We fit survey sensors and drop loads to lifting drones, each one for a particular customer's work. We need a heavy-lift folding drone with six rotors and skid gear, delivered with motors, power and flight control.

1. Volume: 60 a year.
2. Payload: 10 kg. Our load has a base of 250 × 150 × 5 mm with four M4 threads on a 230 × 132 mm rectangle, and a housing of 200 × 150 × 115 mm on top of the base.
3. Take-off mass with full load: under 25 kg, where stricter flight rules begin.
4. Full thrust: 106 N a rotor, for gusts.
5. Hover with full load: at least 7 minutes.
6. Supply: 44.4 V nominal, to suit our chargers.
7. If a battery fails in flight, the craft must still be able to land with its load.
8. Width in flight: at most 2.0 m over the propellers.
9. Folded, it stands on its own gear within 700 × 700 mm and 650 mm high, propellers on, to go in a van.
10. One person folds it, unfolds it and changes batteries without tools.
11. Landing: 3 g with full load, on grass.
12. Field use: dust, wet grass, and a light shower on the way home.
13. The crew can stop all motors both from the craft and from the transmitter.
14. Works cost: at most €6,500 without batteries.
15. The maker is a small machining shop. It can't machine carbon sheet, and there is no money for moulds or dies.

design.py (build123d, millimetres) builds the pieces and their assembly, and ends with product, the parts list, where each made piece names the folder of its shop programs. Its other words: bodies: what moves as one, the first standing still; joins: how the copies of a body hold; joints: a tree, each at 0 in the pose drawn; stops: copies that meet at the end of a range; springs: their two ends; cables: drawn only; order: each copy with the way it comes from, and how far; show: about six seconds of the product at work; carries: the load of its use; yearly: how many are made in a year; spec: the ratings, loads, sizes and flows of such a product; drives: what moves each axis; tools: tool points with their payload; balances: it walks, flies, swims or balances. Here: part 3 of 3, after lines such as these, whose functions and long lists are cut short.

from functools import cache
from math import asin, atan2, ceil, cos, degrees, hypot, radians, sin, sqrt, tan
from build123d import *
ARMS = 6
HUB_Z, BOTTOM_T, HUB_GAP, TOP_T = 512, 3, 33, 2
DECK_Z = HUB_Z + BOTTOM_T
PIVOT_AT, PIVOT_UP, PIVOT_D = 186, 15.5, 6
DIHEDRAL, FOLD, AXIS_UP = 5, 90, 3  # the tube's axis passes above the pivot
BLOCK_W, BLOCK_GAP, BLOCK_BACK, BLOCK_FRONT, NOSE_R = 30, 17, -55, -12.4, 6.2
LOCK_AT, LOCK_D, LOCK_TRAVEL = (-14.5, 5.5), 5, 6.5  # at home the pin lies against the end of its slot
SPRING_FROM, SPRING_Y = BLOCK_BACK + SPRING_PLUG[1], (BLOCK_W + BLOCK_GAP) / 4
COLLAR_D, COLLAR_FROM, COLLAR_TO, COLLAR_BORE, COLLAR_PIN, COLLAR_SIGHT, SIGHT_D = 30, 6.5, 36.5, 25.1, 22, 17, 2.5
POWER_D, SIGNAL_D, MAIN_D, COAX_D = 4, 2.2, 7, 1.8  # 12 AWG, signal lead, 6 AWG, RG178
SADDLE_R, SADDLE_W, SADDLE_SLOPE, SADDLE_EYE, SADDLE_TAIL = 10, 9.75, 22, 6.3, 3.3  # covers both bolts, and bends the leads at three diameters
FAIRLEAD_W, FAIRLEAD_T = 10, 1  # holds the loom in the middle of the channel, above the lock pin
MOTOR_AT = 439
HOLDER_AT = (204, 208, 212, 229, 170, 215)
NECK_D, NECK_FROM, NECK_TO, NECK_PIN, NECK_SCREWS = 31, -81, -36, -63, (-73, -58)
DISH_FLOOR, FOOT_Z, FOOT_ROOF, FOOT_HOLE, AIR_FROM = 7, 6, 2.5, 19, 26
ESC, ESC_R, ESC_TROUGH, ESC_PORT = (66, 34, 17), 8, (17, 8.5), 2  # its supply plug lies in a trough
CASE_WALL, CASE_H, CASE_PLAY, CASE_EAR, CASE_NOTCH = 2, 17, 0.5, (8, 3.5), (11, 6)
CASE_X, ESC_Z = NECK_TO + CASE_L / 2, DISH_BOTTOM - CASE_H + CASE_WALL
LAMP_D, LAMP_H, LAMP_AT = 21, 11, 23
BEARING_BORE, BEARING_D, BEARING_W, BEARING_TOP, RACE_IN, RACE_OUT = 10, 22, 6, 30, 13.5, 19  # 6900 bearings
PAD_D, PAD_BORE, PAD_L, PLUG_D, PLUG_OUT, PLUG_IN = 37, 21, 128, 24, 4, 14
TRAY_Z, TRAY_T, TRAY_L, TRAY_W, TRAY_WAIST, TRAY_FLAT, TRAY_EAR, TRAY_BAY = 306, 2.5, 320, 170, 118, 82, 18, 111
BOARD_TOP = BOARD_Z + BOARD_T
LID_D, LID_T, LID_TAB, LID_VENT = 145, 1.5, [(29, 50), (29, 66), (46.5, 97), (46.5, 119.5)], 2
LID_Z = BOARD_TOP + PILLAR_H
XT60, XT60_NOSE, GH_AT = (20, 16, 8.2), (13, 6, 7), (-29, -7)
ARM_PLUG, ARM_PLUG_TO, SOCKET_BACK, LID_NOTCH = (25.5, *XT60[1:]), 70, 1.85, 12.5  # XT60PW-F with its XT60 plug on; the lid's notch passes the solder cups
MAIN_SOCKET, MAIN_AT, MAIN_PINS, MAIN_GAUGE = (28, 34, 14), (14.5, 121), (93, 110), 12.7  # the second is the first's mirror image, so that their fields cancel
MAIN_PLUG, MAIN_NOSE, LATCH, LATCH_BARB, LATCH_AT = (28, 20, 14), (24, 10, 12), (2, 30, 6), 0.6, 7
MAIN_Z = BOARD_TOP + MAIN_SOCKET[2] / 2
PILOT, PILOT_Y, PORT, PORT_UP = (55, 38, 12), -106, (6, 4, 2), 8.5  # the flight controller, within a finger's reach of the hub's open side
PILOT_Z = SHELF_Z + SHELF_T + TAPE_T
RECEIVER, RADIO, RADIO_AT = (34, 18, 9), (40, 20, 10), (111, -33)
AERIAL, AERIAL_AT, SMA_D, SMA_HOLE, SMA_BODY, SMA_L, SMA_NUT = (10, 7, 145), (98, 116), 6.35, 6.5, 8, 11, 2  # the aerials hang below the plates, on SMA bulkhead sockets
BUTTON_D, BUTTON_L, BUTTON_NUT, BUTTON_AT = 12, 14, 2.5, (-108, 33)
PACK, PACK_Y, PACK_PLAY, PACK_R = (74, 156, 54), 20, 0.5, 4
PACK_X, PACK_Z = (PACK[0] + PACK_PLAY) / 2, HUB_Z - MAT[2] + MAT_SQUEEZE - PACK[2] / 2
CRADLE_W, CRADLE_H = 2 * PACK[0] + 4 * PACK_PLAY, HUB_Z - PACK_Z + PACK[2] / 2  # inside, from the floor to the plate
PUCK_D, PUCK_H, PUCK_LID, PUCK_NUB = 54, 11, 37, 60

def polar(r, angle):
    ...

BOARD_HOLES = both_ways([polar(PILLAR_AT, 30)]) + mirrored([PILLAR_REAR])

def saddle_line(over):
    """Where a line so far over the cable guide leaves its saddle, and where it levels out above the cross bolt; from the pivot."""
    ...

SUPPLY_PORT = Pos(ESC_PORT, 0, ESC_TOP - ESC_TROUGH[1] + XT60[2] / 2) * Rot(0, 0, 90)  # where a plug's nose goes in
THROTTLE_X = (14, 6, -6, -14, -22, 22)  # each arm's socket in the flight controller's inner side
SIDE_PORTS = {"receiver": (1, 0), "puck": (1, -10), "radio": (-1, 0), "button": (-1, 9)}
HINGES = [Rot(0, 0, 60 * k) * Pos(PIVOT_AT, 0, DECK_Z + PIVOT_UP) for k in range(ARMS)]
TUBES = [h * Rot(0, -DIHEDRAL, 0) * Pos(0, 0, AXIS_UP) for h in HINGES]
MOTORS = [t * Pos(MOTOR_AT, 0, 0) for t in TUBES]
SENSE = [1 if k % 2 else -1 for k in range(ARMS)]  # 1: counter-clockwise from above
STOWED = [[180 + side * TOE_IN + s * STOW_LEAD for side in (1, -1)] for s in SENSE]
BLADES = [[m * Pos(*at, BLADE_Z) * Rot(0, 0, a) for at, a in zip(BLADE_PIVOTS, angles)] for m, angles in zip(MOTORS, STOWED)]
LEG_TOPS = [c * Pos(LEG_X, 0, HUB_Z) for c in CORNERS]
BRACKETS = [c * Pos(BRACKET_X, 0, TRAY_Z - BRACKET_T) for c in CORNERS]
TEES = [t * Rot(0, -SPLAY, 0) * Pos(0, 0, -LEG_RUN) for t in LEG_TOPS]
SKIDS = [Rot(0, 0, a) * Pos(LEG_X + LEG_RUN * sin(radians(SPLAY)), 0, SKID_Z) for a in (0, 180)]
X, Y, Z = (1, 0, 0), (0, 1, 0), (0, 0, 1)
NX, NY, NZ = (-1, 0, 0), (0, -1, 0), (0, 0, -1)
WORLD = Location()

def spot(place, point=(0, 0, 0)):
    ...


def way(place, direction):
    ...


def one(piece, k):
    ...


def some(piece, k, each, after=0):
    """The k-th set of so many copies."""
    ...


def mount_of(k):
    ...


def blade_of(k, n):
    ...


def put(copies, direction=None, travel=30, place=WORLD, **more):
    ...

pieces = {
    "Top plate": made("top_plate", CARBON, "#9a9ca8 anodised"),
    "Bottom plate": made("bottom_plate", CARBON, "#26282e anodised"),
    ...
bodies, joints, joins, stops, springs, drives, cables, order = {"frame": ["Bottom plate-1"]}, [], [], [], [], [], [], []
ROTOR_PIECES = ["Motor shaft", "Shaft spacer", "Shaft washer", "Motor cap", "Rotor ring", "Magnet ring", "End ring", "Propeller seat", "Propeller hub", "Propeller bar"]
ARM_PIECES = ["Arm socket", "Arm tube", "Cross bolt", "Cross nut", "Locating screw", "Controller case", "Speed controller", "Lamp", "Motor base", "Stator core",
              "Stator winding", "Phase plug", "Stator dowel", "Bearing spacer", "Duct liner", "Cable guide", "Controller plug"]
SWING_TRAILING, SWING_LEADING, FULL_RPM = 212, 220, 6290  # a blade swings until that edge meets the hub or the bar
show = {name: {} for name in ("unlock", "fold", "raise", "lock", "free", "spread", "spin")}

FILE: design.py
for k, (h, t, m) in enumerate(zip(HINGES, TUBES, MOTORS)):
    arm, lock, rotor, keeper, fold = (f"{name} {k + 1}" for name in ("arm", "lock", "rotor", "holder", "fold"))
    end_screw = one("Motor screw", 4 * ARMS + k)
    bodies[arm] = [mount_of(k), *(one(p, k) for p in ARM_PIECES), *some("Neck screw", k, 2), *some("Case screw", k, 4), *some("Motor screw", k, 4),
                   *some("Bearing outer ring", k, 2)]
    bodies[lock] = [one("Lock pin", k), *some("Lock knob", k, 2), *some("Knob screw", k, 2)]
    bodies[rotor] = [*(one(p, k) for p in ROTOR_PIECES), end_screw, *some("Bearing inner ring", k, 2), *some("Hub screw", k, 4), *some("Blade sleeve", k, 2),
                     *some("Blade washer", k, 4), *some("Wave washer", k, 2), *some("Blade screw", k, 2)]
    bodies[keeper] = [one("Blade holder", k)]
    parked = {keeper: COLLAR_TO - HOLDER_AT[k]}
    joints += [
        {"name": lock, "type": "slide", "on": "frame", "moves": lock, "at": spot(h, (LOCK_AT[0], 0, LOCK_AT[1])), "axis": way(h, NX), "range": [0, LOCK_TRAVEL]},
        {"name": fold, "type": "hinge", "on": "frame", "moves": arm, "at": spot(h), "axis": way(h, Y), "range": [0, FOLD], "after": {lock: LOCK_TRAVEL},
         "holds_by": [one("Lock pin", k), one("Arm socket", k)]},
        {"name": keeper, "type": "slide", "on": arm, "moves": keeper, "at": spot(t, (HOLDER_AT[k], 0, 0)), "axis": way(t, X), "range": [parked[keeper], 0],
         "holds_by": [one("Blade holder", k), one("Arm tube", k)]},
        {"name": rotor, "type": "hinge", "on": arm, "moves": rotor, "at": spot(m, (0, 0, BEARING_TOP)), "axis": way(m, (0, 0, SENSE[k])), "after": parked}]
    stops += [{"joint": fold, "at": at, "between": [one("Arm socket", k), one(piece, k)]} for at, piece in ((0, "Heel shim"), (FOLD, "Fold buffer"))]
    stops += [{"joint": lock, "at": at, "between": [one("Lock pin", k), one("Hinge block", k)]} for at in (0, LOCK_TRAVEL)]
    drives += [{"joint": rotor, "by": [one("Stator core", k), one("Magnet ring", k)], "rated": 1.4, "peak": 2.9, "speed": FULL_RPM * 6, "brake": False}]
    for n, side in enumerate((1, -1)):
        blade = f"blade {k + 1}{'ab'[n]}"
        bodies[blade] = [blade_of(k, n)]
        joints += [{"name": blade, "type": "hinge", "on": rotor, "moves": blade, "at": spot(BLADES[k][n]), "axis": way(m, (0, 0, -side)),
                    "range": [0, SWING_TRAILING if side == SENSE[k] else SWING_LEADING], "after": parked, "holds_by": [one("Blade washer", 4 * k + 2 * n + 1), blade_of(k, n)]}]
        show["spread"][blade] = round(side * (STOWED[k][n] - 180) + 90, 1)
        springs += [{"copy": one("Lock spring", 2 * k + n), "from": [lock, spot(h, (LOCK_AT[0] - LOCK_D / 2, -side * SPRING_Y, LOCK_AT[1]))],
                     "to": ["frame", spot(h, (SPRING_FROM, -side * SPRING_Y, LOCK_AT[1]))]}]
        joins += [[one("Bearing outer ring", 2 * k + n), one("Motor base", k), "glue"]]
    joins += [[one("Arm tube", k), mount_of(k), "clamp"], [one("Motor shaft", k), one("Motor cap", k), "press"], [one("Arm plug", k), "Power board-1", "solder"],
              [one("Duct liner", k), mount_of(k), "press"], [one("Stator dowel", k), one("Motor base", k), "press"]]
    joins += [[one("Controller plug", k), one("Speed controller", k), "press"]]  # held by its sprung contacts
    joins += [[screw_copy, one(piece, k), "glue"] for copies, piece in (([end_screw], "Motor shaft"), (some("Hub screw", k, 4), "Motor cap"),
              (some("Blade screw", k, 2), "Propeller hub"), (some("Spring screw", k, 2), "Hinge block")) for screw_copy in copies]
    joins += [[one(a, k), one(b, k), "glue"] for a, b in (("Arm tube", "Arm socket"), ("Speed controller", "Controller case"), ("Lamp", "Controller case"),
              ("Stator core", "Motor base"), ("Rotor ring", "Motor cap"), ("Magnet ring", "Rotor ring"), ("End ring", "Rotor ring"), ("Fold buffer", "Hinge block"))]
    for step, joint, value in (("unlock", lock, LOCK_TRAVEL), ("fold", fold, FOLD), ("raise", fold, 0), ("lock", lock, 0), ("free", keeper, parked[keeper]), ("spin", rotor, 1800)):
        show[step][joint] = value

    bearings = [[one(f"Bearing {r} ring", 2 * k + n) for r in ("outer", "inner")] for n in (0, 1)]
    order += [
        {"group": f"bell {k + 1}", "steps": [put(one("Motor cap", k)), put(one("Motor shaft", k), Z, 45, m),
                                             *(put(one(p, k), NZ, 25, m) for p in ("Rotor ring", "Magnet ring", "End ring"))]},
        {"group": f"motor {k + 1}", "steps": [
            put(one("Motor base", k)), put(bearings[1], NZ, 30, m), put([one("Bearing spacer", k), one("Shaft spacer", k)], NZ, 25, m), put(bearings[0], NZ, 12, m),
            put(one("Stator dowel", k), Z, 15, m), put([one(p, k) for p in ("Stator core", "Stator winding", "Phase plug")], Z, 42, m), put(f"@bell {k + 1}", Z, 35, m),
            put(one("Shaft washer", k), NZ, 10, m), put(end_screw, NZ, 15, m)]},
        {"group": f"case {k + 1}", "steps": [put(one("Controller case", k)), put(one("Speed controller", k), Z, 20, m), put(one("Lamp", k), NZ, 15, m),
                                             put(one("Controller plug", k), path=[[10 * v for v in way(m, NX)], [12 * v for v in way(m, Z)]])]},
        # The loom comes with both its plugs: it is drawn through duct, tube and socket before liner and cable guide go in
        {"group": arm, "steps": [
            put(mount_of(k)), put(one("Duct liner", k), NX, 55, m), put(f"@motor {k + 1}", Z, 30, m), put(some("Motor screw", k, 4), NZ, 25, m), put(f"@case {k + 1}", NZ, 25, m),
            put(some("Case screw", k, 4), NZ, 25, m), put(one("Arm tube", k), NX, 50, m), put(one("Locating screw", k), Z, 12, m),
            put(some("Neck screw", k, 2), NY, 25, m), put(one("Arm socket", k), NX, 35, m), put(one("Cable guide", k), NX, 46, m), put(one("Cross bolt", k), Y, 40, m),
            put(one("Cross nut", k), NY, 10, m)]},
        {"group": f"block {k + 1}", "steps": [put(one("Hinge block", k)), put(one("Heel shim", k), Z, 28), put(one("Shim screw", k), Z, 32), put(one("Fairlead", k), Z, 12),
                                              put(one("Fold buffer", k), X, 10, h)]}]

order += [put("Bottom plate-1"), put(some("Leg socket", 0, 4), NZ, 15), put(some("Plate screw", 0, 16, 12 * ARMS), Z, 15),
          put("Arming button-1", NZ, 20), put("Button nut-1", Z, 15), put(some("Aerial socket", 0, 2), Z, 15), put(some("Aerial nut", 0, 2), NZ, 12),
          *(put(f"@block {k + 1}", Z, 18) for k in range(ARMS)), put(some("Plate screw", 1, 6 * ARMS), NZ, 15)]
for k, h in enumerate(HINGES):
    order += [put(f"@arm {k + 1}", X, 35, h), put(one("Pivot bolt", k), Y, 42, h), put(one("Pivot nut", k), NY, 12, h), put(one("Lock pin", k), NY, 35, h)]
    order += [put(one(piece, 2 * k + n), side, 18, h) for n, side in enumerate((NY, Y)) for piece in ("Lock knob", "Knob screw")]
    order += [put(some("Lock spring", k, 2), NX, 42, h), put(some("Spring screw", k, 2), NX, 10, h)]

MAIN_SOCKETS, PILLARS = ["Right main socket-1", "Left main socket-1"], len(BOARD_HOLES)
order += [{"group": "board", "steps": [put("Power board-1"), put(some("Arm plug", 0, ARMS), Z, 10), put(MAIN_SOCKETS, Z, 10)]},
          put(some("Spacer screw", 0, PILLARS), NZ, 20), put(some("Board spacer", 0, PILLARS), Z, 15), put("@board", Z, 35), put(some("Lid pillar", 0, PILLARS), Z, 20),
          put("Board lid-1", Z, 30), put(some("Lid screw", 0, PILLARS), Z, 12),
          put(some("Damper", 0, 4), Z, 20), put(some("Damper screw", 0, 4), NZ, 12), put("Controller shelf-1", Z, 25), put(some("Shelf screw", 0, 4), Z, 15),
          put("Controller tape-1", Z, 25), put(["Flight controller-1", "Receiver-1", "Telemetry radio-1"], Z, 35),
          put(some("Battery mat", 0, 2), NZ, 10), put("Battery cradle-1", NZ, 65), put(some("Cradle bolt", 0, 4), NZ, 15), put(some("Cradle nut", 0, 4), Z, 12),
          # The puck's lead is drawn through its slot first, and plugged in from the hub's open side
          {"group": "roof", "steps": [put("Top plate-1"), put("Satellite puck-1", Z, 15)]}, put("@roof", Z, 20), put(some("Plate screw", 0, 6 * ARMS), Z, 15)]
joins += [["Controller tape-1", copy, "glue"] for copy in ("Flight controller-1", "Controller shelf-1")]
# These are stuck on with foam tape, and peel off
joins += [["Satellite puck-1", "Top plate-1", "glue"], *([copy, "Bottom plate-1", "glue"] for copy in ("Receiver-1", "Telemetry radio-1"))]
joins += [[copy, "Power board-1", "press"] for copy in MAIN_SOCKETS]

# The tray and its four clamps are built on the bench and held under the hub on a gauge block; the legs go through them up to the plate, which clocks their mitres.
# Each skid carries its two tees into line, and no pinch screw is drawn before all that it sets is in place; each takes 0.6 N m.
order += [{"group": "tray", "steps": [put("Tray-1"), put(some("Tray bracket", 0, 4), NZ, 10), put(some("Tray bolt", 0, 4), NZ, 20), put(some("Tray nut", 0, 4), Z, 13),
                                      put(some("Leg socket", 1, 4), NZ, 10), put(some("Plate screw", 1, 16, 12 * ARMS), Z, 15)]},
          put("Leg-1", NZ, 45, TEES[0]), put("@tray", NZ, 350, TEES[0]), *(put(one("Leg", n), NZ, 300, TEES[n]) for n in (1, 2, 3))]
order += [put(one("Pinch screw", n), path=[[24 * v for v in way(at, NY)], [100 * v for v in way(at, X)]]) for n, at in enumerate(LEG_TOPS + BRACKETS)]

for n, s in enumerate(SKIDS):
    order += [{"group": f"skid {n + 1}", "steps": [put(one("Skid", n)), *(put(one("Skid tee", 2 * n + e), side, 220, s) for e, side in enumerate((NY, Y)))]},
              put(f"@skid {n + 1}", NZ, 35, TEES[2 * n]), *(put(one("Pinch screw", 8 + e), NY, 15, TEES[e]) for e in (2 * n, 2 * n + 1)),
              put(some("Pinch screw", n, 2, 12), Z, 15, TEES[2 * n])]
    order += [put(one(p, 2 * n + e), side, run, s) for e, side in enumerate((NY, Y)) for p, run in (("Skid pad", PAD_L + 5), ("Skid plug", 20))]
for n in range(len(TEES)):
    joins += [[one("Leg", n), held, "clamp"] for held in (one("Leg socket", n), one("Leg socket", 4 + n), one("Skid tee", n))]
    joins += [[one("Skid", n // 2), one("Skid tee", n), "clamp"], [one("Skid pad", n), one("Skid", n // 2), "press"], [one("Skid plug", n), one("Skid", n // 2), "press"]]

for k, m in enumerate(MOTORS):
    shims = some("Blade washer", k, 4)
    order += [put(copies, Z, 30, m) for copies in (one("Propeller seat", k), one("Propeller hub", k), some("Hub screw", k, 4), shims[0::2], some("Blade sleeve", k, 2),
                                                   [blade_of(k, 0), blade_of(k, 1)], shims[1::2], some("Wave washer", k, 2), one("Propeller bar", k),
                                                   some("Blade screw", k, 2))]
    order += [put(one("Blade holder", k), path=[[90 * -v for v in way(m, X)], [110 * v for v in way(m, Z)]])]
order += [*(put(one("Battery", n), Y, PACK[1] + 20) for n in (0, 1)), put("Keeper pin-1", X, CRADLE_W + 15), put(some("Main plug", 0, 2), Y, 30),
          put(["Receiver aerial-1", "Telemetry aerial-1"], NZ, 12)]
joins += [["Keeper pin-1", "Battery cradle-1", "snap"], *([one("Main plug", n), copy, "snap"] for n, copy in enumerate(MAIN_SOCKETS)),
          *([copy, "Bottom plate-1", "glue"] for copy in some("Battery mat", 0, 2))]


def bent(body, place, r, *points, aside=0):
    """Stations of a lead that runs from corner to corner and rounds each with radius r; aside: how far it lies to the left of that line."""
    points = [Vector(p) for p in points]
    ways = [(b - a).normalized() for a, b in zip(points, points[1:])]
    line = [(points[0], ways[0])]
    for corner, a, b in zip(points[1:], ways, ways[1:]):
        angle, inward = a.get_angle(b), (b - a * a.dot(b)).normalized()
        start, steps = corner - a * r * tan(radians(angle / 2)), ceil(angle / 31)
        line += [(start + a * r * s + inward * r * (1 - c), a * c + inward * s) for c, s in (polar(1, angle * n / steps) for n in range(steps + 1))]
    line += [(points[-1], ways[-1])]
    line = [(at, to) for (at, to), (ahead, _) in zip(line, line[1:]) if (ahead - at).length > 0.3] + line[-1:]
    return [[body, spot(place, at + Vector(-to.Y, to.X).normalized() * aside if aside else at), way(place, to)] for at, to in line]


def run(d, finish, through):
    return {"d": d, "finish": finish, "through": through}


# Rails:
#   44.4 V (50.4 V full), 60 A in a loaded hover, 350 A peak: two 12S packs in parallel, either of which flies the craft alone. Each gives 175 A at most
#     through its own pair of 6 AWG leads and its latching 180 A anti-spark plug (the main switch) to the power board. No fuse lies in this common path.
#     Plus and minus run side by side throughout, as a pair of leads or as interleaved planes, and the two packs' pairs are mirror images, for the compass's sake.
#   Each rotor: 80 A fuse and XT60 on the board -> 2 x 12 AWG through hinge and tube -> XT60 -> its 80 A speed controller (58 A peak) -> phase plug -> stator.
#     A short in one arm opens only that arm's fuse. The controller reads the rotor from back EMF, brakes it electrically, reports its current, and feeds its lamp with 5 V.
#   5 V, 3 A: fused converter on the power board -> six-way lead, with the pack voltage signal -> flight controller.
#   From the flight controller: a throttle and telemetry lead to each speed controller; 5 V and data to puck, receiver and telemetry radio; from each radio a coaxial lead to its aerial.
#   Stop: the arming button and the radio's motor cut take the throttle signal from all six controllers; pulling both main plugs cuts the rail.
PLUS, MINUS, LEAD = "#8c1c1c rubber", "black rubber", "#202024 plastic"
DECK, PORT_Z, PORT_Y = Pos(0, 0, DECK_Z), PILOT_Z + PORT_UP - DECK_Z, PILOT_Y + PILOT[1] / 2 - PORT[2]
PAIR_Y, PAIR_UP, SIGNAL_UP = POWER_D / 2 + 0.1, POWER_D / 2, POWER_D / 2 + 2.3  # the signal lead lies in the groove of the pair
OVER_LID, SIGNAL_R, THIN_R = LID_Z + LID_T + SIGNAL_D / 2 - DECK_Z, 7, 9
# Each loom lies in a bow of four quarter circles between its plug and the fairlead. That holds 33 mm of slack; a full fold takes 19 from the pair and 22.5 from the signal lead
BOW_FROM, BOW_TO, BOW_SIDE = ARM_PLUG_TO, PIVOT_AT + BLOCK_BACK - FAIRLEAD_T, (1, -1, 1, -1, -1, 1)
BOW_R, SUPPLY_Z = (BOW_TO - BOW_FROM) / 4, SUPPLY_PORT.position.Z
for k, (t, m) in enumerate(zip(TUBES, MOTORS)):
    arm, spoke = f"arm {k + 1}", Rot(0, 0, 60 * k) * DECK

    def along_arm(y, low, over):
        """From the plug at the height low, through the bow, over the cable guide and along the tube to the speed controller."""
        high, bulge, far = PIVOT_UP + SADDLE_R + over, 2 * BOW_R * BOW_SIDE[k], SUPPLY_Z + over - PAIR_UP
        start, knee = ((x, 0, z - AXIS_UP) for x, z in saddle_line(over))
        bow = [(BOW_FROM, 0, low), (BOW_FROM + BOW_R, 0, low), (BOW_FROM + BOW_R, bulge, (low + high) / 2), (BOW_TO - BOW_R, bulge, (low + high) / 2),
               (BOW_TO - BOW_R, 0, high), (PIVOT_AT - POWER_D, 0, high)]
        tube = [start, knee, (COLLAR_TO, 0, knee[2]), (MOTOR_AT + NECK_FROM, 0, far), (MOTOR_AT + ESC_PORT + XT60_NOSE[2] - XT60[0], 0, far)]
        return bent("frame", spoke, BOW_R, *bow, aside=y) + bent(arm, t, BOW_R, *tube, aside=y)

    cables += [run(POWER_D, finish, along_arm(side * PAIR_Y, BOARD_TOP + XT60[2] / 2 - DECK_Z, PAIR_UP)) for side, finish in ((1, PLUS), (-1, MINUS))]
    x = THROTTLE_X[k]
    over_lid = bent("frame", DECK, SIGNAL_R, (x, PORT_Y, PORT_Z), (x, PORT_Y + 5, PORT_Z), (x, PORT_Y + 10, OVER_LID), (x, x * tan(radians(60 * k)), OVER_LID),
                    (*polar(BOW_FROM, 60 * k), OVER_LID))
    cables += [run(SIGNAL_D, LEAD, over_lid[:-1] + along_arm(0, OVER_LID, SIGNAL_UP))]
    cables += [run(1.4, finish, bent(arm, m, 0, (LAMP_AT, y, ESC_Z), (LAMP_AT, y, ESC_Z - CASE_WALL))) for y, finish in ((0.8, PLUS), (-0.8, MINUS))]
# Each pack's leads loop round the plate's edge at over three diameters; the loop rolls along as the plug is pulled
MAIN_R, PLUG_END = (MAIN_Z - PACK_Z) / 2, MAIN_AT[1] + MAIN_PLUG[1]
for x, finish in [(side * (MAIN_AT[0] + pole * MAIN_GAUGE / 2), finish) for side in (1, -1) for pole, finish in ((-1, PLUS), (1, MINUS))]:
    cables += [run(MAIN_D, finish, bent("frame", WORLD, MAIN_R, (x, PACK_Y + PACK[1] / 2, PACK_Z), (x, PLUG_END + MAIN_R, PACK_Z), (x, PLUG_END + MAIN_R, MAIN_Z), (x, PLUG_END, MAIN_Z)))]


def side_port(unit, out=12):
    """The last two corners of a lead into the flight controller's side."""
    side, y = SIDE_PORTS[unit]
    return [(side * (PILOT[0] / 2 + reach), PILOT_Y + y, PORT_Z) for reach in (out, -PORT[2])]


LOW, UNDER_ROOF, NUB_Z = RECEIVER[2] / 2, OVER_LID + 3, HUB_GAP + TOP_T + PUCK_H / 2 + 1
cables += [
    run(2.5, LEAD, bent("frame", DECK, 8, (*GH_AT, BOARD_TOP + 4 - DECK_Z), (*GH_AT, PORT_Z), (0, -62, PORT_Z), (0, PORT_Y, PORT_Z))),
    run(2.8, LEAD, bent("frame", DECK, THIN_R, *((*polar(r, PUCK_NUB), z) for r, z in ((PUCK_D / 2 + 3, NUB_Z), (36, NUB_Z), (50, UNDER_ROOF), (66, UNDER_ROOF))),
                        (54, 45, UNDER_ROOF), (38, -80, UNDER_ROOF), *side_port("puck"))),
    run(SIGNAL_D, LEAD, bent("frame", DECK, SIGNAL_R, (BUTTON_AT[0] + BUTTON_D / 2, BUTTON_AT[1], LOW), (-78, BUTTON_AT[1], LOW), (-78, -25, LOW), (-52, -82, LOW),
                             *side_port("button")))]
for side, unit, size in ((1, "receiver", RECEIVER), (-1, "radio", RADIO)):
    data, coax = RADIO_AT[1] - size[1] / 2, RADIO_AT[1] + size[1] / 2
    cables += [run(SIGNAL_D, LEAD, bent("frame", DECK, THIN_R, *((side * x, y, LOW) for x, y in ((100, data), (100, -66), (62, -98))), *side_port(unit))),
               run(COAX_D, LEAD, bent("frame", DECK, THIN_R, *((side * x, y, LOW) for x, y in ((122, coax), (122, 40), (AERIAL_AT[0], 60), (AERIAL_AT[0], AERIAL_AT[1] - SMA_BODY / 2)))))]

PAYLOAD_KG, THRUST_N = 10, 106
product = {
    "name": "Heavy-lift folding hexacopter", "yearly": 60, "pieces": pieces, "bodies": bodies, "joins": joins, "joints": joints, "stops": stops,
    "springs": springs, "drives": drives, "cables": cables, "order": order, "balances": True,
    "tools": [{"on": "Tray-1", "at": [0, 0, TRAY_Z + TRAY_T], "payload_kg": PAYLOAD_KG}],
    "carries": [{"on": ["Tray-1"], "newtons": 9.81 * PAYLOAD_KG}],
    "show": [{"move": show[step], "seconds": seconds, "steady": step == "spin"} for step, seconds in
             (("unlock", 0.2), ("fold", 0.9), ("raise", 0.9), ("lock", 0.2), ("free", 0.5), ("spread", 0.9), ("spin", 2.6))],
    # The two flight packs ride in a cradle under the hub and leave the tray free for a load or a larger pack
    "spec": {"grams": 10900, "volts": 44.4,
             "loads": [{"on": "Tray-1", "newtons": 3 * 9.81 * PAYLOAD_KG, "way": NZ, "at": [0, 0, TRAY_Z + TRAY_T]},
                       *({"on": mount_of(k), "newtons": THRUST_N, "way": way(MOTORS[k], Z), "at": spot(MOTORS[k], (0, 0, FOOT_Z))} for k in (0, 1))]},
}
